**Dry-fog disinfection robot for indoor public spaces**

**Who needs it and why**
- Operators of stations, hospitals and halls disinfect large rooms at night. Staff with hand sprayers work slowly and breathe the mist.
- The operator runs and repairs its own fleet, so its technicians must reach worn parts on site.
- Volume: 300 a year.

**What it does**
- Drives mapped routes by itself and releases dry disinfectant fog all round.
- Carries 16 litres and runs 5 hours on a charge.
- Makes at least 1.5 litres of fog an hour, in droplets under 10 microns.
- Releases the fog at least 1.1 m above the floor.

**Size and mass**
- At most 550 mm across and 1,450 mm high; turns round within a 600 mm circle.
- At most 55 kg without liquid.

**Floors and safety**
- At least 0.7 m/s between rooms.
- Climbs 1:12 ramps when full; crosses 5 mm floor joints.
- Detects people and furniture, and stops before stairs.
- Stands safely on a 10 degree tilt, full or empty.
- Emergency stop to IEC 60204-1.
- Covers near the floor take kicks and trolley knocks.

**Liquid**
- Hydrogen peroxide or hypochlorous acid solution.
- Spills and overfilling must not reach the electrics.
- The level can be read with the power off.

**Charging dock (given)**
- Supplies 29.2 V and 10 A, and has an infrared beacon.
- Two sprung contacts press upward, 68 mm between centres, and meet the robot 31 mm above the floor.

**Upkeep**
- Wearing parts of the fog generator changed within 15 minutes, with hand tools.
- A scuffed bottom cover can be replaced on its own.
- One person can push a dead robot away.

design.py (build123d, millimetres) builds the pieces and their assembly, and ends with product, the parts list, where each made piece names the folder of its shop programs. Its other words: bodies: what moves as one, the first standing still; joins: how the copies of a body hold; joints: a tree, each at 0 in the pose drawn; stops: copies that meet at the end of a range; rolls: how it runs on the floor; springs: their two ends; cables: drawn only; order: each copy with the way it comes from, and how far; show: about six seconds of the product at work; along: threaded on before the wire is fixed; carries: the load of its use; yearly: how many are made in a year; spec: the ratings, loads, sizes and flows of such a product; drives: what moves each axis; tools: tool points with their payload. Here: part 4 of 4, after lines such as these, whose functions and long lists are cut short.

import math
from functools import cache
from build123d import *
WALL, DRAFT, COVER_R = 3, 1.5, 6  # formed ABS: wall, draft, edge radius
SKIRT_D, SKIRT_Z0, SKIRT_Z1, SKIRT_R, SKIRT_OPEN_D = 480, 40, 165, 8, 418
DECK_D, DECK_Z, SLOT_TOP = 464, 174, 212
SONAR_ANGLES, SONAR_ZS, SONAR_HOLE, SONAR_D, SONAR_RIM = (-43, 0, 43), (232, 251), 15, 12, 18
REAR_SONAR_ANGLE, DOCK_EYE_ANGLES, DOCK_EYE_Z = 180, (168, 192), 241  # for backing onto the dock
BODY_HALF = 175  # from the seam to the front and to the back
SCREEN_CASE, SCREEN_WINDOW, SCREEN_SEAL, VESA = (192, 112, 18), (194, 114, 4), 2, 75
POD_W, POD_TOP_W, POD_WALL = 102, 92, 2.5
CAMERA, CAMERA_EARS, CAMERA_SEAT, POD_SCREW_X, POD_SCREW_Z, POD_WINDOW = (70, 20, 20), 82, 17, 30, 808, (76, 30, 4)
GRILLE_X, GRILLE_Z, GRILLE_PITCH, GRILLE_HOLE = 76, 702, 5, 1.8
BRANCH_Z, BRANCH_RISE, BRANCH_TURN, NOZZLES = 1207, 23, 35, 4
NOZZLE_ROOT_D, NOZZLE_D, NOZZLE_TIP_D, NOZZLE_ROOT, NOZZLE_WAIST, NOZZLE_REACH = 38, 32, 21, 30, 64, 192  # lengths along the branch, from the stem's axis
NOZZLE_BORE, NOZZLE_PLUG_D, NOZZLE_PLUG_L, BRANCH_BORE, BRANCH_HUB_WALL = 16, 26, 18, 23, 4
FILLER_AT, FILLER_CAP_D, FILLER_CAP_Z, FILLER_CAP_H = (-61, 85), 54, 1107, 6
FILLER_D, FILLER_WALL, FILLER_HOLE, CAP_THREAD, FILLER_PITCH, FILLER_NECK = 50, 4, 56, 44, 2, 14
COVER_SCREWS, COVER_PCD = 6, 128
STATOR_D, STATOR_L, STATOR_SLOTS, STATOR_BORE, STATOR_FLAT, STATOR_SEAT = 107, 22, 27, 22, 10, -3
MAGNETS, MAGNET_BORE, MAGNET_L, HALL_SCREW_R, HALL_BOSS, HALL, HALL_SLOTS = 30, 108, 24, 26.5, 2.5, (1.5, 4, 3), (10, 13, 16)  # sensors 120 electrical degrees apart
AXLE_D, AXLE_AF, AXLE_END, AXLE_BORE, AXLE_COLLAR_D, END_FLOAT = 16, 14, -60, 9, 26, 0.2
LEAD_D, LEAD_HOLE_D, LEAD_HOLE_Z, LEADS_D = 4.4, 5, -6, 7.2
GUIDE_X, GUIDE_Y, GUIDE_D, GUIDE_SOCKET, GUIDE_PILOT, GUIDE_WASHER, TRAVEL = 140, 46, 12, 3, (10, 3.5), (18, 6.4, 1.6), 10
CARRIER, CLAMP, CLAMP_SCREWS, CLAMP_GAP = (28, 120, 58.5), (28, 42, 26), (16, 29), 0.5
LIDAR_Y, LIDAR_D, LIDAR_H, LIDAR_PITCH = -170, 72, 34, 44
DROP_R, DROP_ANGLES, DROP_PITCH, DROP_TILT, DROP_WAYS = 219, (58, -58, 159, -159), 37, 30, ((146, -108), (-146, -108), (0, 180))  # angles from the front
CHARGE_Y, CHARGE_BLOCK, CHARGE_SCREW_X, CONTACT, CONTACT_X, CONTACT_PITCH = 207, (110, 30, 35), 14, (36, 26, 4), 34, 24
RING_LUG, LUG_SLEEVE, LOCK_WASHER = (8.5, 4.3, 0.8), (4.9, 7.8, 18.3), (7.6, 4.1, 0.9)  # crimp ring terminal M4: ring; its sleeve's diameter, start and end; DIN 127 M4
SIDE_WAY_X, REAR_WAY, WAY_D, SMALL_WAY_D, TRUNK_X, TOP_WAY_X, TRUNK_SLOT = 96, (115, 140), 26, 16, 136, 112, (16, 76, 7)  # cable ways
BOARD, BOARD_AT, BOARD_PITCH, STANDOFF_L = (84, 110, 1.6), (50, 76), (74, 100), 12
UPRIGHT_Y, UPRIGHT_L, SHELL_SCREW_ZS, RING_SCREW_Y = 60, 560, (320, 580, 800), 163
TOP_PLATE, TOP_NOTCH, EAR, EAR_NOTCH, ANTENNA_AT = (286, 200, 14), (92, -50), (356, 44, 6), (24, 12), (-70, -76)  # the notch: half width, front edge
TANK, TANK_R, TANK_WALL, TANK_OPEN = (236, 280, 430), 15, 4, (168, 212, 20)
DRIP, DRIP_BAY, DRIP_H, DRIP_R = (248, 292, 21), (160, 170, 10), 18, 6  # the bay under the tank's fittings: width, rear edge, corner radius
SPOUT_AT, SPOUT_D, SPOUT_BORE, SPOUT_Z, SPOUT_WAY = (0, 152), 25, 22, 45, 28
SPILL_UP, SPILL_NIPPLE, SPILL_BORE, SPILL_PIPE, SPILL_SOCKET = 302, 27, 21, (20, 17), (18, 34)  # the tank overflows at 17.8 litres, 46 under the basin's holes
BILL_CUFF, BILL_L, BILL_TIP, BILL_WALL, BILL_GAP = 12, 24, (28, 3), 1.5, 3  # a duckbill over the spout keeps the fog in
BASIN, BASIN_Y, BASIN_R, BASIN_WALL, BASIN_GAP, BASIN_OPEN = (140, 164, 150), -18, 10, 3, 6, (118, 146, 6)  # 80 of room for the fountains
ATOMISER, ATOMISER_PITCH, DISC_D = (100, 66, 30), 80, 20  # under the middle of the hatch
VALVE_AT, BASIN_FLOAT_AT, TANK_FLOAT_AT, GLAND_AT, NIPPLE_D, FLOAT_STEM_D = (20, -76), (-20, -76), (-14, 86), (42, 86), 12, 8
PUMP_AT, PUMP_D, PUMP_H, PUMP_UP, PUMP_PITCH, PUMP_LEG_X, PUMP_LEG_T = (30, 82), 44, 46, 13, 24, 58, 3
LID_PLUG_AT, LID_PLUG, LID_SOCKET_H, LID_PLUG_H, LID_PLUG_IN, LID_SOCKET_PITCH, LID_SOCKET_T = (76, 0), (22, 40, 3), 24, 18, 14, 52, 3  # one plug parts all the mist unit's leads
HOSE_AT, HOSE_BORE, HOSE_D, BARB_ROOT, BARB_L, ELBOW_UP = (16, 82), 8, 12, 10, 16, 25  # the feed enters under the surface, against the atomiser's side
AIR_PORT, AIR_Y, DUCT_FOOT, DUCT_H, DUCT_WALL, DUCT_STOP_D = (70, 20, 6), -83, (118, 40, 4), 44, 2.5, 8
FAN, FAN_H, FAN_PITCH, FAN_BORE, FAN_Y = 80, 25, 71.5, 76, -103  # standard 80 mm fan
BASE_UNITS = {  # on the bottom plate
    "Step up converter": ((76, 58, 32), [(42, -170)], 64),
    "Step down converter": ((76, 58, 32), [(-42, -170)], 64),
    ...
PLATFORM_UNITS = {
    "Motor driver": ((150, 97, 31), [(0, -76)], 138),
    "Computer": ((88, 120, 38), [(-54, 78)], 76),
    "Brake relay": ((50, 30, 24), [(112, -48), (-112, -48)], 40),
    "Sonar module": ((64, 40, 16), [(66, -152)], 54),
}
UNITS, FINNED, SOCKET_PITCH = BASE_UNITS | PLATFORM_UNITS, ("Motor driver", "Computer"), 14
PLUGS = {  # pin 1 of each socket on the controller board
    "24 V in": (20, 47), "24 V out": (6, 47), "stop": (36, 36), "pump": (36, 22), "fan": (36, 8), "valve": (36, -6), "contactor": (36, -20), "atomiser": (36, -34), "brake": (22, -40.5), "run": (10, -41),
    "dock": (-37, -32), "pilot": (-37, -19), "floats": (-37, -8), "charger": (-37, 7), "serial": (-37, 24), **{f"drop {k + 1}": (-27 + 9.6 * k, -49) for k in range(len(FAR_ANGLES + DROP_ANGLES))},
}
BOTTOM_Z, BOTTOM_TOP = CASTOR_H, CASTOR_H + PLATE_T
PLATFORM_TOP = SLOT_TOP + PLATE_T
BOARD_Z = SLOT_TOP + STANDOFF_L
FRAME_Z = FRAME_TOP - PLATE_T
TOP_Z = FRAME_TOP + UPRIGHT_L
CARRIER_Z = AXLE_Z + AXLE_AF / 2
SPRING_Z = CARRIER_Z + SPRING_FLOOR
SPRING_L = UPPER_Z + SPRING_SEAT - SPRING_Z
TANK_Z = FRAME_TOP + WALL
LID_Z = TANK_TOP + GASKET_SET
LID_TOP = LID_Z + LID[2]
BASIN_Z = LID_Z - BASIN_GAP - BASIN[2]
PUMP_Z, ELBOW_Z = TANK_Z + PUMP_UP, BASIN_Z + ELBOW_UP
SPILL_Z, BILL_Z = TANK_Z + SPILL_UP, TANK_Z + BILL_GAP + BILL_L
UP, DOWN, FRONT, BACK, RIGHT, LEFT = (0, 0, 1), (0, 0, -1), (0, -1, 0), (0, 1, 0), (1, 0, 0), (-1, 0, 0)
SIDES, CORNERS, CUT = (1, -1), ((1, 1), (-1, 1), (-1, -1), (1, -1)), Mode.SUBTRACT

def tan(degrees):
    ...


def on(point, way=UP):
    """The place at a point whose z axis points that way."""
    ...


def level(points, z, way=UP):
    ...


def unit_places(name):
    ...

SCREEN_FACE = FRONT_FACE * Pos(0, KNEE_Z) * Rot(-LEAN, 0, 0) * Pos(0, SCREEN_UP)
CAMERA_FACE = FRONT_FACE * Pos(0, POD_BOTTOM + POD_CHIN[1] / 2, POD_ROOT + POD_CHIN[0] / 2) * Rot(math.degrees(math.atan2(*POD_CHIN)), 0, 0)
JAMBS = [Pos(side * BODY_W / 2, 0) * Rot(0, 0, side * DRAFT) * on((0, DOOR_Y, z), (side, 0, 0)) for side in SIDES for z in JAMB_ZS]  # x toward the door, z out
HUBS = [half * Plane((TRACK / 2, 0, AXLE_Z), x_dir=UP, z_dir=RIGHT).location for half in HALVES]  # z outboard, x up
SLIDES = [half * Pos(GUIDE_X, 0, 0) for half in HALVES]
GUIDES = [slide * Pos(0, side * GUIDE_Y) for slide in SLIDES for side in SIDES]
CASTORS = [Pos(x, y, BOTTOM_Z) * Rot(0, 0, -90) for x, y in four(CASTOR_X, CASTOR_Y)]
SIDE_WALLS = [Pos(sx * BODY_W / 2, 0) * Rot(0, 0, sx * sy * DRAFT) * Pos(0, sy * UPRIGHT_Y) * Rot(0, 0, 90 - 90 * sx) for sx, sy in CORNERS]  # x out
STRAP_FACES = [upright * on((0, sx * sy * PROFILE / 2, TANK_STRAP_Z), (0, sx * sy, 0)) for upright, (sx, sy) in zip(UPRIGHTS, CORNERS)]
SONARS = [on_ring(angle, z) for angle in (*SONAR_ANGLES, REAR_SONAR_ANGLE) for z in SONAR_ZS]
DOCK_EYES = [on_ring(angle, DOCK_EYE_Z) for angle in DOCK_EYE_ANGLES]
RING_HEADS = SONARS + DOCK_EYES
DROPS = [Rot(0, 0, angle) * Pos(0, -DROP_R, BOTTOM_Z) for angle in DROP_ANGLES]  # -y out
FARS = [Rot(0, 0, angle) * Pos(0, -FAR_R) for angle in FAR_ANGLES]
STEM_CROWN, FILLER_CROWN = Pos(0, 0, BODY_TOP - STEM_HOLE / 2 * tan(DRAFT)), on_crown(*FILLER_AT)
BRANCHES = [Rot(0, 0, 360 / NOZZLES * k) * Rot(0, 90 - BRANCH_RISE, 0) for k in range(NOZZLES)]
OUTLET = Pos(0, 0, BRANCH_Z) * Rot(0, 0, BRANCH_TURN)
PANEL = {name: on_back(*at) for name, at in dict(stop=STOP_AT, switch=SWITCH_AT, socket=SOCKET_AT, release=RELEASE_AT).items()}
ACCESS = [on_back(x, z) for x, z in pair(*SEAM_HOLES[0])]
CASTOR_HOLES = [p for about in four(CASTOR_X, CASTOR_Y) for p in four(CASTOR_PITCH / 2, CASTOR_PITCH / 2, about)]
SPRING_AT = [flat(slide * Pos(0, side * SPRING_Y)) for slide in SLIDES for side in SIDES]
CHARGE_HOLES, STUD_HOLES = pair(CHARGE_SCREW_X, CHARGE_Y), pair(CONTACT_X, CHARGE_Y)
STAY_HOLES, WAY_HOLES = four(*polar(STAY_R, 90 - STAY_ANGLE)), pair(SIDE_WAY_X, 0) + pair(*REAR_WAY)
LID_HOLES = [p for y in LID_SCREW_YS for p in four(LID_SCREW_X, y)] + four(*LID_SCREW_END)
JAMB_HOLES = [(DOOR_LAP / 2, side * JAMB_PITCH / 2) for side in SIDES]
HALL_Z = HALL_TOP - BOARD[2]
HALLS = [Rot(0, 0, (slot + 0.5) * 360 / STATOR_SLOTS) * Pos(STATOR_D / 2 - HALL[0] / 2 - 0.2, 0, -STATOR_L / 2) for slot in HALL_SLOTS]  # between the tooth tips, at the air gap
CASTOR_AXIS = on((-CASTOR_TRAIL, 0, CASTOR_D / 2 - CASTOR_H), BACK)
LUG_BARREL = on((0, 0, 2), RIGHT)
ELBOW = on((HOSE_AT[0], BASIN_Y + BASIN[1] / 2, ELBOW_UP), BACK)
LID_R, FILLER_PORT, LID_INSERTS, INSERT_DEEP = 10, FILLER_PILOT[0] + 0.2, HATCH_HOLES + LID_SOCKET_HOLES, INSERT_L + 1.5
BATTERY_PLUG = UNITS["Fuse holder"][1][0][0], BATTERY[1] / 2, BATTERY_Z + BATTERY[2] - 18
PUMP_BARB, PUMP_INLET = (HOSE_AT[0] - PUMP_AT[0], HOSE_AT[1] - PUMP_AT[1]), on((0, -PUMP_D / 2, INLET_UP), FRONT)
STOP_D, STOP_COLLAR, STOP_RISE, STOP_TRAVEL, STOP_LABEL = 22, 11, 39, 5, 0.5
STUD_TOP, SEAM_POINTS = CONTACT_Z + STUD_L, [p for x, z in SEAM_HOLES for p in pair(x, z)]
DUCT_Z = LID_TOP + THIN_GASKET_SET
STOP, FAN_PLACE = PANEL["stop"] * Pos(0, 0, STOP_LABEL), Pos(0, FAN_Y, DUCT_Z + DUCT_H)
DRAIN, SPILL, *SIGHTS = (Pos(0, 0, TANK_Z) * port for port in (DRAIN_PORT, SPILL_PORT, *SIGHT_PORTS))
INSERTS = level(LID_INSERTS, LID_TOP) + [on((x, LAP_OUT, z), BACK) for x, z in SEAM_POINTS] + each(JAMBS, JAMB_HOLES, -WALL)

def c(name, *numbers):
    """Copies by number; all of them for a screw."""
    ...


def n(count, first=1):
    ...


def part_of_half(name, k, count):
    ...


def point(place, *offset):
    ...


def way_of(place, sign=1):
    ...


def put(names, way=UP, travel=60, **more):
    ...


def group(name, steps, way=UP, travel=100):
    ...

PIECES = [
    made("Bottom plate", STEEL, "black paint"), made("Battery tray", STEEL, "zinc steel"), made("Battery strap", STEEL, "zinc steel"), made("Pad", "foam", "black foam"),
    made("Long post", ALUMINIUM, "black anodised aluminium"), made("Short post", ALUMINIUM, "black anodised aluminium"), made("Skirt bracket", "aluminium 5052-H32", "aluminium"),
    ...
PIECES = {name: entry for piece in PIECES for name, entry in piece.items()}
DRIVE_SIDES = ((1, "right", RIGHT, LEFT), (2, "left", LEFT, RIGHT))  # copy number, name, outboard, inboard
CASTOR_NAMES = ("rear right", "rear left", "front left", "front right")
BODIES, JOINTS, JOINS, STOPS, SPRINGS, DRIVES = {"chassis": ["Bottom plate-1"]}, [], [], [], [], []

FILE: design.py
for k, side, _, _ in DRIVE_SIDES:
    carrier, wheel, slide = f"{side} carrier", f"{side} wheel", f"{side} suspension"
    BODIES[carrier] = [f"{name}-{k}" for name in ("Carrier", "Axle clamp", "Axle", "Axle grommet", "Stator", "Hall board")] + c("Bearing inner ring", k, k + 2)
    BODIES[carrier] += [copy for name, count in (("Ball bush", 2), ("Lead sleeve", 2), ("Hall sensor", len(HALLS)), ("Clamp screw", 4), ("Hall board screw", 2)) for copy in part_of_half(name, k, count)]
    BODIES[wheel] = [f"{name}-{k}" for name in ("Hub shell", "Magnet ring", "Hub cover", "Encoder ring", "Tyre")] + c("Bearing outer ring", k, k + 2) + part_of_half("Hub cover screw", k, COVER_SCREWS)
    # Below 0 is the droop into a dip; a flat floor holds the wheel at 0
    JOINTS += [{"name": slide, "type": "slide", "on": "chassis", "moves": carrier, "at": point(SLIDES[k - 1], 0, 0, CARRIER_Z + CARRIER[2] / 2), "axis": UP, "range": [-TRAVEL, TRAVEL]},
               {"name": wheel, "type": "hinge", "on": carrier, "moves": wheel, "at": point(HUBS[k - 1]), "axis": RIGHT}]
    STOPS += [{"joint": slide, "at": TRAVEL, "between": [f"Carrier-{k}", f"Buffer-{k}"]}, {"joint": slide, "at": -TRAVEL, "between": [f"Carrier-{k}", f"Rebound washer-{2 * k}"]}]
    SPRINGS += [{"copy": f"Spring-{j}", "from": ["chassis", [*SPRING_AT[j - 1], SPRING_Z + SPRING_L]], "to": [carrier, [*SPRING_AT[j - 1], SPRING_Z]]} for j in (2 * k - 1, 2 * k)]
    # The driver is limited to 0.8 m/s ahead and 0.3 m/s back. There is no friction brake: the driver stops and holds the wheel, and without power a relay shorts its phases
    DRIVES += [{"joint": wheel, "by": [f"Stator-{k}", f"Magnet ring-{k}"], "rated": 4.7, "peak": 12, "speed": 1080, "brake": False}]
    JOINS += [[copy, f"{to}-{k}", how] for name, count, to, how in (("Ball bush", 2, "Carrier", "glue"), ("Lead sleeve", 2, "Axle", "press"), ("Hall sensor", len(HALLS), "Stator", "glue")) for copy in part_of_half(name, k, count)]
    JOINS += [[f"{a}-{i}", f"{b}-{k}", how] for a, i, b, how in (
        ("Axle grommet", k, "Axle", "press"), ("Stator", k, "Axle", "glue"), ("Bearing outer ring", k, "Hub cover", "press"),
        ("Bearing outer ring", k + 2, "Hub shell", "press"), ("Magnet ring", k, "Hub shell", "glue"), ("Encoder ring", k, "Hub cover", "glue"), ("Tyre", k, "Hub shell", "glue"),
        ("Column foot", k, "Column", "glue"), ("Column cap", k, "Column", "glue"), ("Pad", k + 1, "Tank strap", "glue"),
        ("Seam tape", k, "Seam flange", "glue"), ("Seam stop", k, "Seam flange", "glue"), ("Seam stop", k + 2, "Seam flange", "glue"))]
for k, (name, place) in enumerate(zip(CASTOR_NAMES, CASTORS), 1):
    BODIES[f"{name} fork"], BODIES[f"{name} castor wheel"] = c("Castor fork", k), c("Castor wheel", k)
    JOINTS += [{"name": f"{name} swivel", "type": "hinge", "on": "chassis", "moves": f"{name} fork", "at": point(place), "axis": UP},
               {"name": f"{name} castor", "type": "hinge", "on": f"{name} fork", "moves": f"{name} castor wheel", "at": point(place * CASTOR_AXIS), "axis": RIGHT}]
BODIES.update({"fan rotor": c("Fan rotor"), "stop head": c("Stop button head"), "filler cap": c("Filler cap") + c("Cap gasket")})
JOINTS += [{"name": "fan", "type": "hinge", "on": "chassis", "moves": "fan rotor", "at": point(FAN_PLACE), "axis": UP},
           {"name": "stop button", "type": "slide", "on": "chassis", "moves": "stop head", "at": point(STOP, 0, 0, STOP_RISE), "axis": FRONT, "range": [0, STOP_TRAVEL], "holds_by": ["Stop button head-1", "Stop button body-1"]},
           {"name": "filler cap", "type": "screw", "on": "chassis", "moves": "filler cap", "at": [*FILLER_AT, FILLER_CAP_Z], "axis": UP, "pitch": FILLER_PITCH, "range": [0, 360 * FILLER_NECK / FILLER_PITCH], "comes_out": True}]
DRIVES += [{"joint": "fan", "by": ["Fan frame-1", "Fan rotor-1"], "rated": 0.008, "peak": 0.015, "speed": 24000}]
JOINS += [["Pad-1", "Battery strap-1", "glue"], ["Door frame-1", "Rear shell-1", "glue"], ["Screen gasket-1", "Front shell-1", "glue"],
          ["Filler spigot-1", "Lid-1", "weld"], ["Spout-1", "Drip tray-1", "weld"],  # hot-air welds
          ["Stem clip-1", "Stem-1", "clamp"], ["Filler clip-1", "Filler pipe-1", "clamp"],
          ["O ring-1", "Spigot-1", "press"], ["O ring-1", "Stem-1", "press"], ["Filler ring-1", "Filler spigot-1", "press"], ["Filler ring-1", "Filler pipe-1", "press"],
          ["Stem grommet-1", "Stem-1", "press"], ["Filler grommet-1", "Rear shell-1", "press"], ["Dip tube-1", "Drain coupling-1", "press"],
          ["Branch hub-1", "Stem-1", "glue"], ["Hose-1", "Pump-1", "press"], ["Hose-1", "Hose elbow-1", "press"], ["Hose clip-1", "Hose-1", "crimp"], ["Hose clip-2", "Hose-1", "crimp"],
          ["Overflow pipe-1", "Overflow elbow-1", "glue"], ["Duckbill valve-1", "Overflow pipe-1", "press"], ["Strainer-1", "Pump-1", "press"],
          ["Sight tube-1", "Hose elbow-2", "press"], ["Sight tube-1", "Hose elbow-3", "press"], ["Hose clip-3", "Sight tube-1", "crimp"], ["Hose clip-4", "Sight tube-1", "crimp"],
          ["Level window-1", "Service door-1", "glue"], ["Socket cap-1", "Charge socket-1", "press"], ["Spout grommet-1", "Frame plate-1", "press"]]
JOINS += [[copy, f"{to}-1", how] for name, count, to, how in (
    ("Standoff", 4, "Platform", "press"), ("Grommet", len(WAY_HOLES), "Platform", "press"), ("Small grommet", len(DROP_WAYS), "Bottom plate", "press"), ("Dowel", 4, "Frame plate", "press"),
    ("Cap gasket", 1, "Filler cap", "press"), ("Rivet nut", len(LID_HOLES), "Tank", "crimp"), ("Insert", len(LID_INSERTS), "Lid", "press"), ("Hole plug", len(ACCESS), "Rear shell", "press"),
    ("Seam lap", 2, "Front shell", "glue"), ("Seam flange", 2, "Rear shell", "glue"), ("Door jamb", len(JAMBS), "Rear shell", "glue"),
    ("Speaker", 2, "Front shell", "glue"), ("Nozzle", NOZZLES, "Branch hub", "glue")) for copy in c(name, *n(count))]
JOINS += [[copy, f"{plate}-1", "press"] for plate, lining in (("Platform", c("Small grommet", len(DROP_WAYS) + 1)), ("Frame plate", c("Edge trim", 1, 2)), ("Top plate", c("Edge trim", 3, 4))) for copy in lining]
SEAM_INSERTS, JAMB_INSERTS = c("Insert", *n(len(SEAM_POINTS), len(LID_INSERTS) + 1)), c("Insert", *n(len(INSERTS)))[len(LID_INSERTS) + len(SEAM_POINTS):]
JOINS += [[copy, f"Seam lap-{k % 2 + 1}", "press"] for k, copy in enumerate(SEAM_INSERTS)] + [[copy, f"Door jamb-{k // 2 + 1}", "press"] for k, copy in enumerate(JAMB_INSERTS)]
HEAD_NAMES = c("Sonar", *n(len(SONARS))) + c("Dock receiver", *n(len(DOCK_EYES)))
for k, (head, place) in enumerate(zip(HEAD_NAMES, RING_HEADS), 1):
    JOINS += [[head, f"Sonar collar-{k}", "press"], [f"Sonar collar-{k}", "Sonar ring-1" if place.position.Y < 0 else "Rear ring-1", "press"]]
JOINS += [[f"Rebound washer-{k}", f"Guide-{k}", "press"] for k in n(len(GUIDES))]


def wheel_unit(k, side, out, inward):
    """A hub motor, built round its axle and clamped into its carrier."""
    bearing = lambda j: c("Bearing inner ring", j) + c("Bearing outer ring", j)
    return group(f"{side} wheel unit", [
        {"put": c("Axle", k)}, put(c("Lead sleeve", 2 * k - 1), UP, 15), put(c("Lead sleeve", 2 * k), DOWN, 15), put(c("Axle grommet", k), inward, 15), put(c("Stator", k), out),
        put(part_of_half("Hall sensor", k, len(HALLS)), inward, 20), put(c("Hall board", k), inward, 80), put(part_of_half("Hall board screw", k, 2), inward, 30),
        *group(f"{side} rotor", [{"put": c("Hub shell", k)}, put(bearing(k + 2), inward), put(c("Magnet ring", k), inward), put(c("Tyre", k), out)], out),
        *group(f"{side} cover", [{"put": c("Hub cover", k)}, put(bearing(k), out, 30), put(c("Encoder ring", k), out, 30)], inward),
        put(part_of_half("Hub cover screw", k, COVER_SCREWS), inward, 30),
        *group(f"{side} carrier", [{"put": c("Carrier", k)}, put(part_of_half("Ball bush", k, 2), UP, 70)]),
        put(c("Axle clamp", k), DOWN), put(part_of_half("Clamp screw", k, 4), DOWN)], UP, 200)


def unit_copies(units):
    return [copy for name, (_, places, _) in units.items() for copy in c(name, *n(len(places)))]


def from_inside(name, k=1):
    """A fitting that goes in by the tank's top, and onto a nipple in its rear wall."""
    return {"put": c(name, k), "path": [[0, -80, 0], [0, 0, 450]]}


def strap_steps(k, way):
    """A tank strap with its pad, washers and screws."""
    return [*group(f"tank strap {k}", [{"put": c("Tank strap", k)}, put(c("Pad", k + 1), [-v for v in way], 90)], way, 120),
            *(put(c(name, j), way_of(STRAP_FACES[j - 1]), 20) for j in (2 * k - 1, 2 * k) for name in ("Washer", "Tank strap screw"))]


TANK_UNIT = [
    {"put": c("Tank")}, put(c("Rivet nut", *n(len(LID_HOLES))), UP, 20), put(c("Drain coupling"), BACK, 20), from_inside("Drain nut"), from_inside("Dip tube"),
    *group("sight tube", [{"put": c("Sight tube")}, put(c("Hose clip", 3), DOWN, 30), put(c("Hose clip", 4), UP, 30), put(c("Hose elbow", 2), DOWN, 30), put(c("Hose elbow", 3), UP, 30),
                          put(c("Elbow seal", 1, 2), FRONT, 20)], BACK, 20),
    from_inside("Nipple nut", 3), from_inside("Nipple nut", 4),
    *group("overflow", [{"put": c("Overflow elbow")}, put(c("Overflow pipe"), DOWN, 30), put(c("Duckbill valve"), DOWN, 20)], BACK, 20), from_inside("Overflow nut"),
    put(c("Lid gasket"), UP, 20), put(c("Lid spacer", *n(len(LID_HOLES))), UP, 20),
    *group("mist unit", [
        {"put": c("Lid")}, put(c("Insert", *n(len(LID_INSERTS))) + c("Filler spigot"), UP, 20), put(c("Filler ring"), UP, 30), put(c("Cable gland") + c("Lid socket"), UP, 20), put(c("Lid socket screw"), UP, 30),
        put(c("Baffle"), DOWN, 20), put(c("Sealing washer", 1, 2, 5, 6, 7, 8), UP, 20), put(c("Baffle screw", 1, 2), UP, 30), put(c("Baffle nut", 1, 2), DOWN, 20),
        put(c("Duct gasket"), UP, 20), put(c("Fan duct"), UP, 20), put(c("Sealing washer", 3, 4), UP, 20),
        *group("basin", [
            {"put": c("Basin")}, put(c("Hose elbow"), BACK, 20), {"put": c("Nipple nut", 2), "path": [[0, -30, 0], [0, 0, 150]]}, put(c("Drain valve"), DOWN, 20), put(c("Nipple nut", 1), UP, 170),
            put(c("Basin float switch"), UP, 190), put(c("Float nut", 1), DOWN, 30), put(c("Atomiser"), UP, 170), put(c("Atomiser screw"), DOWN, 20),
            put(c("Hanger", *n(4)), UP, 170), put(c("Basin screw"), DOWN, 20)], DOWN, 80),
        put(c("Hanger screw"), UP, 40),
        *group("pump", [{"put": c("Pump")}, put(c("Strainer"), FRONT, 20), put(c("Hose"), UP, 30), put(c("Hose clip", 1), UP, 330), put(c("Hose clip", 2), UP, 30)], DOWN, 20),
        put(c("Pump leg"), RIGHT, 80), put(c("Baffle screw", 3, 4), UP, 30), put(c("Baffle nut", 3, 4), DOWN, 20), put(c("Pump screw"), DOWN, 20),
        put(c("Tank float switch"), DOWN, 40), put(c("Float nut", 2), UP, 20),
        put(c("Fan frame") + c("Fan rotor"), UP, 30), put(c("Fan screw"), UP, 40)], UP, 450),
    put(c("Lid screw"), UP, 40),
    *group("hatch", [{"put": c("Spigot")}, put(c("Hatch ring"), DOWN, 20), put(c("O ring"), UP, 30)], UP, 90), put(c("Hatch screw"), UP, 40),
    put(c("Stem clip") + c("Filler clip"), UP, 40),
]

ORDER = [
    {"put": c("Bottom plate")},
    *(put(c("Castor plate", k) + c("Castor fork", k) + c("Castor wheel", k), DOWN, 30) for k in n(4)), put(c("Castor screw"), DOWN, 80), put(c("Castor nut", *n(len(CASTOR_HOLES))), UP, 20),
    put(c("Small grommet", *n(len(DROP_WAYS))), UP, 20), put(c("Drop sensor", *n(len(DROPS))), DOWN, 20), put(c("Drop sensor screw"), DOWN, 20),
    *group("charge block", [
        {"put": c("Charge block")}, put(c("Charge contact", 1, 2), DOWN, 20), put(c("Contact screw"), DOWN, 25), put(c("Contact stud", 1, 2), UP, 50), put(c("Stud screw"), DOWN, 25)], DOWN, 40),
    put(c("Charge block screw"), UP, 25), put(c("Ring terminal", 1, 2), UP, 20), put(c("Lock washer", 1, 2), UP, 20), put(c("Terminal screw"), UP, 20),
    put(unit_copies(BASE_UNITS)), put(c("Base unit screw"), UP, 60),
    put(c("Long post", *n(4)) + c("Guide", *n(4))), put(c("Guide washer", *n(4)), DOWN, 20), put(c("Post foot screw"), DOWN, 25), put(c("Rebound washer", *n(4)), UP, 100),
    *(step for side in DRIVE_SIDES for step in wheel_unit(*side)), put(c("Spring", *n(4))),
    *(step for k, side, _, _ in DRIVE_SIDES for step in group(f"{side} upper block", [{"put": c("Upper block", k)}, put(c("Buffer", k), DOWN, 30), put(c("Short post", k), UP, 30)])),
    put(c("Upper block screw"), UP, 60),
    *group("battery strap", [{"put": c("Battery strap")}, put(c("Pad", 1), DOWN, 100)], UP, 150), put(c("Battery strap screw"), UP, 100),
    *group("platform", [
        {"put": c("Platform")}, put(c("Standoff", *n(4)), DOWN, 20), put(c("Short post", *n(4, 3)) + c("Ring stay", *n(4))), put(c("Short post screw") + c("Stay screw"), DOWN, 25),
        put(c("Lidar"), DOWN, 20), put(c("Lidar screw") + c("Far drop sensor", 1, 2), UP, 20), put(c("Far sensor screw"), UP, 20),
        put(c("Deck"), DOWN), put(c("Deck screw"), DOWN, 60), put(c("Grommet", *n(4)) + c("Small grommet", len(DROP_WAYS) + 1), UP, 20)]),
    put(c("Platform screw")),
    # The electronics are screwed down and plugged up from above while the platform is open; the trunk leads are then drawn up through the frame plate
    put(unit_copies(PLATFORM_UNITS) + c("Controller board")), put(c("Platform unit screw") + c("Board screw")),
    *group("frame", [
        {"put": c("Frame plate")}, put(c("Dowel", *n(4)) + c("Edge trim", 1, 2), UP, 20), put(c("Spout grommet"), DOWN, 20), put(c("Upright", *n(4))), put(c("Upright screw"), DOWN, 25),
        *(put(c("Slot nut", *numbers), UP, UPRIGHT_L) for numbers in ((1, 4, 7, 10), (2, 5, 8, 11), (3, 6, 9, 12), n(4, 13)))]),

    put(c("Frame screw"), UP, 30),
    # Battery, skirt and ring go into the finished base, the same way as they come out for service
    put(c("Battery"), DOWN, 170), put(c("Battery tray"), DOWN, 80), put(c("Tray screw"), DOWN, 50),
    *(step for k, way in ((1, FRONT), (2, BACK)) for step in group(f"skirt {k}", [
        {"put": c("Skirt", k)}, put(part_of_half("Skirt bracket", k, 2), DOWN, 130), put(part_of_half("Skirt screw", k, 2), UP, 20)], way, 250)),
    put(c("Bracket screw"), DOWN, 50), put(c("Sonar ring"), FRONT, 240), put(c("Rear ring"), BACK, 240), put(c("Ring screw"), UP, 20),
    *(put(names, way_of(place), 30) for k, (head, place) in enumerate(zip(HEAD_NAMES, RING_HEADS), 1) for names in (c("Sonar collar", k), [head])),
    *group("drip tray", [{"put": c("Drip tray")}, put(c("Spout"), DOWN, 20)], UP, 800),
    *strap_steps(2, FRONT),
    put(c("Top plate"), UP, 30), put(c("Top plate screw") + c("Antenna") + c("Edge trim", 3, 4), UP, 30),
    *group("front shell", [
        {"put": c("Front shell")}, put(c("Seam lap", 1, 2), BACK, 20), put(SEAM_INSERTS, BACK, 20), put(c("Screen gasket"), way_of(SCREEN_FACE), 20), put(c("Touchscreen"), way_of(SCREEN_FACE), 40),
        put(c("Screen clip"), way_of(SCREEN_FACE, -1), 40), put(c("Screen screw"), way_of(SCREEN_FACE, -1), 20),
        *group("pod", [{"put": c("Camera pod")}, put(c("Depth camera"), way_of(CAMERA_FACE, -1), 50), put(c("Camera screw"), BACK, 30)], FRONT, 30),
        put(c("Pod screw") + c("Speaker", 1, 2), BACK, 20)], FRONT, 250),
    *group("rear shell", [
        {"put": c("Rear shell")}, put(c("Door frame"), FRONT, 20), put(c("Seam flange", 1, 2), FRONT, 30), put(c("Seam tape", 1, 2) + c("Seam stop", *n(len(SEAM_POINTS))), FRONT, 20),
        *(step for k, jamb in enumerate(JAMBS, 1) for step in group(f"jamb {k}", [{"put": c("Door jamb", k)}, put(JAMB_INSERTS[2 * k - 2:2 * k], way_of(jamb), 20)], way_of(jamb, -1), 20)),
        put(c("Filler grommet"), way_of(FILLER_CROWN), 20), put(c("Stop disc"), BACK, 10), put(c("Stop button body") + c("Stop button head"), BACK, 30),
        put(c("Power switch") + c("Charge socket") + c("Release button body"), BACK, 40), put(c("Socket cap"), BACK, 20),
        put(c("Stop button nut") + c("Power switch nut") + c("Charge socket nut") + c("Release button nut"), FRONT, 40), put(c("Stop button contacts") + c("Release button contacts"), FRONT, 20)], BACK, 250),
    put(c("Seam screw"), BACK, 180), put(c("Hole plug", 1, 2), BACK, 20),
    *(put(part_of_half("Shell screw", k, len(SHELL_SCREW_ZS)), way_of(wall * on((0, 0, 0), RIGHT)), 20) for k, wall in enumerate(SIDE_WALLS, 1)),
    *(step for k, side, _, _ in DRIVE_SIDES for step in group(f"{side} column", [{"put": c("Column", k)}, put(c("Column foot", k), DOWN, 20), put(c("Column cap", k), UP, 30)], UP, 20)),
    put(c("Cap screw"), UP, 80),
    # The tank goes in by the door and over the tray's rim with all its wet parts, the same way as it comes out for service
    {"group": "tank", "steps": TANK_UNIT}, {"put": ["@tank"], "path": [[0, 0, DRIP_H], [0, 360, 0]]}, *strap_steps(1, BACK), put(c("Lid plug"), UP, 20),
    put(c("Stem grommet"), UP, 20), put(c("Filler pipe"), UP, 420),
    *group("cap", [{"put": c("Filler cap")}, put(c("Cap gasket"), DOWN, 20)], UP, 30),
    *group("outlet", [{"put": c("Branch hub")}, put(c("Stem"), DOWN, 30), *(put(c("Nozzle", k), way_of(OUTLET * branch), 30) for k, branch in enumerate(BRANCHES, 1))], UP, 420),
    *group("door", [{"put": c("Service door")}, put(c("Level window"), FRONT, 20)], BACK, 70),  # after both clips are tightened through its opening
    *(put(part_of_half("Door screw", k, len(JAMB_HOLES)), way_of(jamb), 20) for k, jamb in enumerate(JAMBS, 1)),
]


def cable(d, finish, *corners, start=("chassis", 1)):
    """A cable along straight runs, its corners rounded to more than three diameters. It starts on that body, which holds so many of its corners."""
    points = [Vector(p) for p in corners]
    ways = [(b - a).normalized() for a, b in zip(points, points[1:])]
    through = [(start[0], points[0], ways[0])]
    for k, (corner, before, after) in enumerate(zip(points[1:], ways, ways[1:]), 1):
        back, body = 3.4 * d * tan(before.get_angle(after) / 2), start[0] if k < start[1] else "chassis"
        through += [(body, corner - before * back, before), (body, corner + after * back, after)]
    through.append(("chassis", points[-1], ways[-1]))
    return {"d": d, "finish": finish, "through": [[body, [round(v, 2) for v in at], [round(v, 3) for v in way]] for body, at, way in through]}


def twin(d, *corners):
    """Plus and minus as two single cores, side by side along the same runs."""
    return [cable(d, finish, *(Vector(p) + Vector(1, 1, 1) * side * 0.36 * d for p in corners)) for finish, side in ((POWER, 1), (BLACK_CORE, -1))]


def triple(d, *corners):
    """A motor's three phases, side by side along the same runs."""
    return [cable(d, finish, *(Vector(p) + Vector(1, 1, 1) * (k - 1) * 0.72 * d for p in corners)) for k, (finish, _) in enumerate(PHASES)]


def terminal(name, along, row=0, copy=0):
    """A socket of a flanged unit: in its top, or in the ends of those with fins."""
    (_, length, height), (x, y, z) = UNITS[name][0], unit_places(name)[copy].position
    if name in FINNED:
        return x + along * SOCKET_PITCH, y + row * (length / 2 - 2), z + height / 2
    return x + along * SOCKET_PITCH, y + row * SOCKET_PITCH / 2, z + height - 1.5


def plug(name):
    return BOARD_AT[0] + PLUGS[name][0], BOARD_AT[1] + PLUGS[name][1], BOARD_Z + BOARD[2] + 1


def rise(start, z):
    """A terminal and the corner straight above it."""
    return start, (*start[:2], z)


def drop(end, z):
    """The corner straight above a terminal, and the terminal."""
    return rise(end, z)[::-1]


def rear_way(side, dx, dy, z0, z1):
    """Through a rear grommet of the platform, off its middle by so much."""
    return [(side * (REAR_WAY[0] + dx), REAR_WAY[1] + dy, z) for z in (z0, z1)]


def side_way(side, dx, dy, z0, z1):
    return [(side * (SIDE_WAY_X + dx), dy, z) for z in (z0, z1)]


def to_panel(side, y, name, depth, dx=0):
    """From a trunk through the top plate, and above the door's opening to a part of the rear panel."""
    x, back, z = PANEL[name].position
    turn = back - depth - 24
    return (side * TRUNK_X, y, TOP_Z - 70), (side * TOP_WAY_X, y, TOP_Z - 25), (side * TOP_WAY_X, y, z + y / 2), (side * TOP_WAY_X, turn, z + y / 2), (x + dx, turn, z), (x + dx, back - depth, z)


def to_lid(y):
    """From a lane of the right trunk down into the plug on the tank's lid."""
    top = LID_TOP + LID_SOCKET_H + LID_PLUG_H
    return (TRUNK_X, y, top + 30), *drop((LID_PLUG_AT[0], LID_PLUG_AT[1] + y + 10, top), top + 30)


def from_lid(dx, end, z):
    """Out of the rear or the front end of the socket on the lid, and up."""
    x, y, low = LID_PLUG_AT[0] + dx, LID_PLUG_AT[1], LID_TOP + 7
    return (x, y + end * LID_PLUG[1] / 2, low), *rise((x, y + end * (LID_PLUG[1] / 2 + 22), low), z)


def motor_lead(k, d, finish, inside, lane, onward):
    """Through the hollow axle, in a loop for the suspension, and up through the platform."""
    s, hub, (up, across) = SIDES[k - 1], HUBS[k - 1], lane
    inside = [*inside, (up, across, inside[-1][2]), (up, across, AXLE_END - 14)]
    outside = [(s * (108 + across), -52 + up, 112), *side_way(s, 3 + across, up - 6, 160, Vector(onward[0]).Z)]
    return cable(d, finish, *(point(hub, *p) for p in inside), *outside, *onward, start=(CARRIERS[k - 1], len(inside)))


def motor_leads(k):
    """Three phases of 1 mm2 by way of the brake relay, the seven-core sensor lead, and the Hall sensors' leads inside the motor."""
    s, hub, carrier, leads = SIDES[k - 1], HUBS[k - 1], CARRIERS[k - 1], []
    relay_in, relay_out = (Vector(terminal("Brake relay", -s / 2, row, k - 1)) for row in (1, -1))
    for finish, lane in PHASES:
        shift, y, z = Vector(s * lane[1], lane[0] - 1.5, lane[1]), 0.55 * lane[1], LEAD_HOLE_Z + 1.4 * (lane[0] - 1.7)
        inside = [(31, 2 * lane[1], STATOR_SEAT - HALL_BOSS / 2), (19, y, STATOR_SEAT - HALL_BOSS / 2), (15, y, z)]
        leads.append(motor_lead(k, 1.6, finish, inside, lane, [Vector(p) + shift for p in drop(tuple(relay_in), 252)]))
        run = [*rise(tuple(relay_out), 252), (s * 71, relay_out.Y, 252), (s * 71, -17, DRIVER_Z), (s * 35, -17, DRIVER_Z), terminal("Motor driver", s * 2.5, 1)]
        leads.append(cable(1.6, finish, *(Vector(p) + shift for p in run)))
    leads.append(motor_lead(k, 2.6, SIGNAL, [(-19, 0, LEAD_HOLE_Z + 0.6)], (-0.6, 0), [(s * 21, -9, DRIVER_Z - 2), terminal("Motor driver", s * 1.5, 1)]))
    for place in HALLS:
        run = [point(hub * place, x, 0, z) for x, z in ((0, 0), (0, -4.3), (-23.6, -4.3), (-23.6, HALL_Z + STATOR_L / 2))]
        leads.append(cable(1, SIGNAL, *run, start=(carrier, len(run))))
    return leads


def drop_lead(k, way, dx, dy, *onward):
    """From a drop sensor's inner side along under the bottom plate, and up through a grommet."""
    x, y, low = DROP_WAYS[way][0] + dx, DROP_WAYS[way][1] + dy, BOTTOM_Z - 8
    return cable(2, SIGNAL, point(DROPS[k - 1], 0, 6.5, -8), point(DROPS[k - 1], 0, 16, -8), (x, y, low), (x, y, onward[0][2]), *onward, *drop(plug(f"drop {len(FARS) + k}"), onward[-1][2]))


def sonar_lead(place, socket, *onward):
    x, y, z = terminal("Sonar module", *socket)
    upper = place.position.Z > DOCK_EYE_Z
    high = HIGH - (0 if upper else 8)
    return cable(2.5, SIGNAL, point(place, 0, 0, -14), point(place, 0, 0, -28), *((*p, high) for p in onward), *drop((x + (1.5 if upper else -1.5), y, z), high))


CARRIERS = [f"{side} carrier" for _, side, _, _ in DRIVE_SIDES]
PHASES = [("yellow rubber", (1.4, -1.6)), ("green rubber", (2.4, 0)), ("blue rubber", (1.4, 1.6))]  # each with its lane in the axle

# Power runs in pairs of single cores: 4 mm2 behind the 30 A fuse, 2.5 mm2 behind the 15 A one, 1 mm2 behind the others.
# Each other cable holds all the cores of its unit; plugs and ties are left out
# Rails, and what hangs on each:
#   battery 25.6 V (29.2 V charged): contactor behind a 30 A fuse, atomiser relay behind a 7.5 A fuse, power switch behind a 5 A fuse.
#   29.2 V, 10 A from the dock contacts or the charge socket, each through a diode of its own to the 15 A fuse: neither inlet is fed by the other or by the battery.
#     The board senses each ahead of its diode. The dock's line only says that it has docked; the cord's line, or the pilot pins that its plug bridges, bar driving.
#   24 V, 24 A peak behind the contactor: motor driver (two hub motors, 5 A rated and 12 A peak each; a seven-core lead for each one's Hall sensors and encoder).
#   34 V, 3 A from the step-up converter, which the atomiser relay cuts off in both poles: atomiser.
#   24 V, 2.5 A behind the power switch: controller board (3 A fuse) and step-down converter; fan (Q2), drain valve (Q3), coils of contactor and brake relays (Q4 and Q6), the driver's second stop input (Q7).
#   24 V behind the stop button's first contact: pump (Q1), atomiser relay's coil (Q5), and the timer that holds Q6 on for one second.
#   12 V, 6 A from the step-down converter: sonar module (eight transducers in four pairs); computer, and from it touchscreen, lidar, depth camera (USB), speakers and antenna.
#     CAN runs from the computer to the motor driver and on to the sonar module.
#   5 V, 1 A on the controller board: microcontroller, six drop sensors, two dock receivers, floats (basin dry, tank low, tank full). An RS-232 line joins it to the computer.
# The stop is of category 1 (IEC 60204-1): the button's second contact makes the driver brake at 1.2 m/s2, which takes 0.7 s and 0.27 m from 0.8 m/s.
# Then Q6 drops the contactor, and the brake relays short the phases, as they do whenever the robot is off or flat. The short runs through the release button: held in, it frees both wheels.
# At a drop the board opens Q7 and stops the driver without the computer. With 50 ms of delay that takes 307 mm ahead, of 348 seen, and 53 mm back, of 90 seen.
POWER, SIGNAL, BLACK_CORE, HIGH = "red rubber", "grey rubber", "black rubber", FRAME_Z - 8
GLAND_IN, DRIVER_Z, COMPUTER_Z = LID_Z - 12, terminal("Motor driver", 0)[2], terminal("Computer", 0)[2]
CORE_4, CORE_2_5, CORE_1 = 4.2, 3.2, 2  # outside diameters
CABLES = [
    *twin(CORE_4, (BATTERY_PLUG[0], BATTERY_PLUG[1] - 3.5, BATTERY_PLUG[2]), *drop(terminal("Fuse holder", 0, -1), BATTERY_PLUG[2])),  # battery to the fuses
    *twin(CORE_4, *rise(terminal("Fuse holder", -1, 1), 150), (0, 172, 150), *drop(terminal("Contactor", 1, 1), 150)),
    *twin(CORE_4, *rise(terminal("Contactor", -1, -1), 180), *rear_way(-1, 4, -2, 180, 250), (-119, 2, 250), (-7, 2, DRIVER_Z + 8), terminal("Motor driver", -0.5, 1)),
    *twin(CORE_1, *rise(terminal("Fuse holder", 1, -1), 116), *drop(terminal("Atomiser relay", -0.5, 1), 116)),
    *twin(CORE_1, *rise(terminal("Atomiser relay", -0.5, -1), 150), (88, 100, 150), (88, -150, 150), *drop(terminal("Step up converter", -1, 1), 150)),
    *(cable(CORE_2_5, finish, *(point(lug * LUG_BARREL, 0, 0, z) for z in (LUG_SLEEVE[1] + 4, 44)), (lug.position.X + 44, CHARGE_Y, 125), *drop(terminal("Charge diode", along, 1), 125))
      for finish, lug, along in zip((POWER, BLACK_CORE), level(STUD_HOLES, STUD_TOP), (0.5, -0.5))),  # dock contacts
    *twin(CORE_2_5, *rise(terminal("Charge diode", -0.5, -1), 122), *drop(terminal("Fuse holder", -1, -1), 122)),
    *twin(CORE_2_5, *rise(terminal("Charge diode", -0.5, 1, 1), 165), *rear_way(-1, -3, 5, 165, 238), (-112, 50, 238), (-TRUNK_X, 18, 238), *to_panel(-1, 18, "socket", 19, -3)),  # cord
    *twin(CORE_2_5, *rise(terminal("Charge diode", 0.5, -1, 1), 134), *drop(terminal("Fuse holder", 0, 1), 134)),
    cable(2.5, SIGNAL, *rise(terminal("Charge diode", 0.5, -1), 186), *rear_way(1, -6, 3, 186, HIGH), *drop(plug("charger"), HIGH)),  # each inlet's sense lead
    cable(2.5, SIGNAL, *rise(terminal("Charge diode", -0.5, -1, 1), 200), (50, 174, 200), *rear_way(1, -6, -2, 200, HIGH - 3), *drop(plug("charger"), HIGH - 3)),
    cable(2.5, SIGNAL, *rise(plug("pilot"), HIGH + 3), (-TRUNK_X, 13, HIGH + 3), *to_panel(-1, 13, "socket", 20, 5)),
    *twin(CORE_1, *rise(terminal("Fuse holder", 1, 1), 170), *rear_way(1, 5, 4, 170, 238), (120, 45, 238), (TRUNK_X, 28, 238), *to_panel(1, 28, "switch", 32, 4)),
    *twin(CORE_1, *rise(plug("24 V in"), 250), (TRUNK_X, 21, 250), *to_panel(1, 21, "switch", 32, -4)),
    cable(4, "yellow rubber", *rise(plug("stop"), 245), (TRUNK_X, 14, 245), *to_panel(1, 14, "stop", 46.5, -5)),
    cable(3, "yellow rubber", terminal("Motor driver", 0.5, 1), (7, 7, DRIVER_Z), (TRUNK_X, 7, 240), *to_panel(1, 7, "stop", 46.5, 5)),
    cable(2.5, "yellow rubber", *rise(plug("run"), 250), (30, 14, 250), (10, -2, DRIVER_Z + 2), Vector(terminal("Motor driver", 0.5, 1)) + (3, 0, 2)),
    *(lead for k, (side, y, z) in enumerate(zip(SIDES, (-31, -19), (248, HIGH + 2)))  # the brake relays' shorts
      for lead in triple(1.6, *rise(terminal("Brake relay", side / 2, -1, k), z), (TRUNK_X, y, z), *to_panel(1, y, "release", 45.5, 5 * side))),
    *twin(CORE_1, *rise(plug("24 V out"), HIGH), *side_way(1, 5, 5, HIGH, 158), (101, -60, 158), (90, -165, 158), *drop(terminal("Step down converter", 1, 1), 158)),
    *twin(CORE_1, *rise(terminal("Step down converter", -1, 1), 128), (-92, -130, 128), *side_way(-1, -4, 5, 128, COMPUTER_Z), (-75, 5, COMPUTER_Z), terminal("Computer", -1.5, -1)),  # 12 V
    cable(3, SIGNAL, *rise(plug("contactor"), HIGH), *rear_way(1, 0, -7, HIGH, 194), (70, 161, 194), (0, 172, 194), *drop(terminal("Contactor", 0, 1), 194)),
    cable(3, SIGNAL, *rise(plug("atomiser"), HIGH), *rear_way(1, 6, -3, HIGH, 150), *drop(terminal("Atomiser relay", 0.5, -1), 125)),
    *(cable(3, SIGNAL, *rise(plug("brake"), HIGH + 2), (s * 70, -22, HIGH + 2), *drop(terminal("Brake relay", s / 2, 1, k), HIGH + 2)) for k, s in enumerate(SIDES)),
    # The mist unit's leads end in one plug; from its socket on the lid they go on to the fan, the tank's floats and the gland
    *(cable(CORE_1, finish, *rise(terminal("Step up converter", 1, row), 124), (89, -130 + dy, 124), *side_way(1, -7, 2 + dy, 124, 236), (TRUNK_X, dy, 236), *to_lid(dy))
      for finish, row, dy in ((POWER, 1, 1.1), (BLACK_CORE, -1, -1.1))),
    *(cable(d, BLACK_CORE, *rise(plug(name), HIGH), (TRUNK_X, y, HIGH), *to_lid(y)) for name, d, y in (("pump", 2, -6), ("valve", 2, -10), ("floats", 2.5, -14), ("fan", 2.5, -24))),
    *(cable(CORE_1, finish, *from_lid(dx, 1, 765), (GLAND_AT[0] + 2, GLAND_AT[1] + dy, 765), (GLAND_AT[0] + 2, GLAND_AT[1] + dy, GLAND_IN - 20), (32 + dy, 72, GLAND_IN - 20), (32 + dy, 72, LID_Z - 3),
            (32 + dy, 50, LID_Z - 3), (32 + dy, 50, BASIN_Z + 20), (32 + dy, ATOMISER[1] / 2, BASIN_Z + 20)) for finish, dx, dy in ((POWER, 4, 1.1), (BLACK_CORE, 1, -1.1))),  # 34 V to the atomiser
    *(cable(2, BLACK_CORE, *from_lid(lane, 1, 756), (GLAND_AT[0] + dx, GLAND_AT[1] + dy, 756), *((GLAND_AT[0] + dx, GLAND_AT[1] + dy, p) if isinstance(p, (int, float)) else p for p in rest))
      for lane, dx, dy, rest in ((-2, -1, 2.6, [PUMP_Z + PUMP_H]), (-5, -1, -2.6, [BASIN_Z - 13, (VALVE_AT[0], VALVE_AT[1] + 42, BASIN_Z - 13)]),
                                 (-8, -2.8, 0, [BASIN_Z - 45, *drop((*BASIN_FLOAT_AT, BASIN_Z + BASIN_WALL - 18), BASIN_Z - 45)]))),  # pump, valve and the basin's float
    cable(2, SIGNAL, *from_lid(7, 1, 748), (70, 104, 748), *drop((*TANK_FLOAT_AT, LID_Z + 18), 748)),
    cable(2.5, BLACK_CORE, *from_lid(0, -1, DUCT_Z + DUCT_H + 5), (FAN / 2 + 30, FAN_Y, DUCT_Z + DUCT_H + 5), (FAN / 2, FAN_Y, DUCT_Z + DUCT_H + 5)),
    *motor_leads(1), *motor_leads(2),
    cable(3, SIGNAL, terminal("Motor driver", -0.5, -1), (-7, -140, DRIVER_Z), (-80, -140, 240), (-80, -4, 240), (-33, -4, COMPUTER_Z), terminal("Computer", 1.5, -1)),  # CAN
    cable(3, SIGNAL, terminal("Motor driver", 0.5, -1), (7, -138, DRIVER_Z), (30, -145, 246), *drop(terminal("Sonar module", -1, 1), 246)),
    *twin(CORE_1, *rise(terminal("Step down converter", 0, 1), 146), (-86, -140, 146), (-86, -30, 146), *side_way(-1, 3, 6, 180, 254), (-30, -24, 254), *drop(terminal("Sonar module", 0, 1), 254)),
    cable(3, SIGNAL, *rise(plug("serial"), 245), (22, 135, 245), (22, 174, 245), (-33, 174, COMPUTER_Z), terminal("Computer", 1.5, 1)),
    cable(4, SIGNAL, *rise((0, LIDAR_Y, SLOT_TOP), 234), (-84, -148, 234), (-82, -22, 226), (-61, -1, COMPUTER_Z), terminal("Computer", -0.5, -1)),
    *(sonar_lead(place, *run) for place, run in zip(SONARS, [run for run in (((-1, -1), (0, -182)), ((0, -1),), ((1, -1),), ((1, 1), (90, 185), (160, 120), (160, -118))) for _ in SONAR_ZS])),
    *(cable(2.5, SIGNAL, point(place, 0, 0, -14), point(place, 0, 0, -30), (26 + 3 * k, 168, 250), *drop(plug("dock"), 250)) for k, place in enumerate(DOCK_EYES)),
    *(cable(2, SIGNAL, *rise(point(far, 0, 3, PLATFORM_TOP + 14), 251), *drop(plug(f"drop {k}"), 251)) for k, far in enumerate(FARS, 1)),
    drop_lead(1, 0, -3, 0, (94, -108, 112), (94, -40, 140), *side_way(1, -4, -7, 180, 246)), drop_lead(2, 1, 3, 0, (-94, -108, 112), (-94, -40, 140), *side_way(-1, -4, -7, 180, 241), (-20, 13, 241)),
    *(drop_lead(k, 2, dx, 0, (70, 172 + dx, 178), *rear_way(1, -1 + dx / 2, 7 + dx / 3, 178, 242), (100, 50 + dx, 242)) for k, dx in ((3, 3), (4, -3))),
    cable(6, BLACK_CORE, terminal("Computer", -1.5, 1), (-75, 166, COMPUTER_Z), (-118, 166, COMPUTER_Z - 6), (-118, 60, COMPUTER_Z - 6), (-TRUNK_X, 29, COMPUTER_Z - 6), (-TRUNK_X, 29, TOP_Z - 70), (-TOP_WAY_X, 29, TOP_Z - 25), (-TOP_WAY_X, 29, 900),
          point(SCREEN_FACE, -45, 0, -75), point(SCREEN_FACE, -45, 0, -SCREEN_CASE[2])),
    cable(4, BLACK_CORE, terminal("Computer", -0.5, 1), (-61, 176, COMPUTER_Z), (-104, 176, 245), (-104, 40, 245), (-TRUNK_X, 8, 245), (-TRUNK_X, 8, 730), (-100, -130, 806), point(CAMERA_FACE, -20, 0, -52), point(CAMERA_FACE, -20, 0, -POD_WALL - 1 - CAMERA[2])),
    *(cable(2, SIGNAL, terminal("Computer", 0.5, -1), (-47, -2, COMPUTER_Z), (-70, y, 252), (-TRUNK_X, y, 252), (-TRUNK_X, y, 745), (-112, y - 12, 745), (-100, -162, 745), *drop((x, -BODY_HALF + WALL + 7, GRILLE_Z + 11), 745)) for x, y in ((GRILLE_X, -18), (-GRILLE_X, -24))),
    cable(2.5, BLACK_CORE, terminal("Computer", 0.5, 1), (-47, 150, COMPUTER_Z), (-103, 150, 255), (-103, 30, 255), (-TRUNK_X, -4, 255), (-TRUNK_X, -4, 810), *drop((*ANTENNA_AT, TOP_Z - 2), 810)),
]

SWIVELS = [f"{name} swivel" for name in CASTOR_NAMES]
product = {
    "name": "Indoor dry-fog disinfection robot",
    "yearly": 300,
    "pieces": PIECES,
    "bodies": BODIES,
    # Screws in metal go in with threadlocker, which no join names
    "joins": JOINS,
    "joints": JOINTS,
    "stops": STOPS,
    "springs": SPRINGS,
    "drives": DRIVES,
    "rolls": {"along": FRONT, "wheels": [[f"{side} wheel", f"Tyre-{k}"] for k, side, _, _ in DRIVE_SIDES] + [[f"{name} castor", f"Castor wheel-{k}"] for k, name in enumerate(CASTOR_NAMES, 1)]},
    "tools": [{"on": "Tank-1", "at": [0, 0, TANK_Z + 140], "payload_kg": 16}],
    "carries": [{"on": ["Tank-1"], "newtons": 160}],
    "cables": CABLES,
    "order": ORDER,
    "show": [
        {"move": {"roll": 700, "fan": 2160}, "seconds": 2, "steady": True},
        {"move": {"right suspension": 5, "left suspension": 5}, "seconds": 0.4},
        {"move": {"right suspension": 0, "left suspension": 0}, "seconds": 0.4},
        {"move": {**{swivel: 180 for swivel in SWIVELS}, "fan": 3240}, "seconds": 1},
        {"move": {"roll": 0, "fan": 5400}, "seconds": 2, "steady": True},
    ],
    "spec": {
        "size": [SKIRT_D, SKIRT_D, 1300], "volts": 24, "watts": 200, "run_hours": 5,
        "grams": 47000,
        "flows": [{"of": "air", "bar": 0.001, "in": [0, FAN_Y, DUCT_Z + DUCT_H - 4], "out": point(OUTLET * branch, 0, 0, NOZZLE_REACH - 3), "bore": NOZZLE_BORE} for branch in BRANCHES]
        + [{"of": "water", "bar": 0.3, "in": point(Pos(*PUMP_AT, PUMP_Z) * PUMP_INLET, 0, 0, 2), "out": point(Pos(0, 0, BASIN_Z) * ELBOW, 0, 0, -10), "bore": HOSE_BORE - 2},
           {"of": "water", "bar": 0.03, "in": point(SPILL, 0, 0, -TANK_WALL), "out": [*SPOUT_AT, BILL_Z + BILL_CUFF], "bore": SPILL_PIPE[1]}],
    },
}
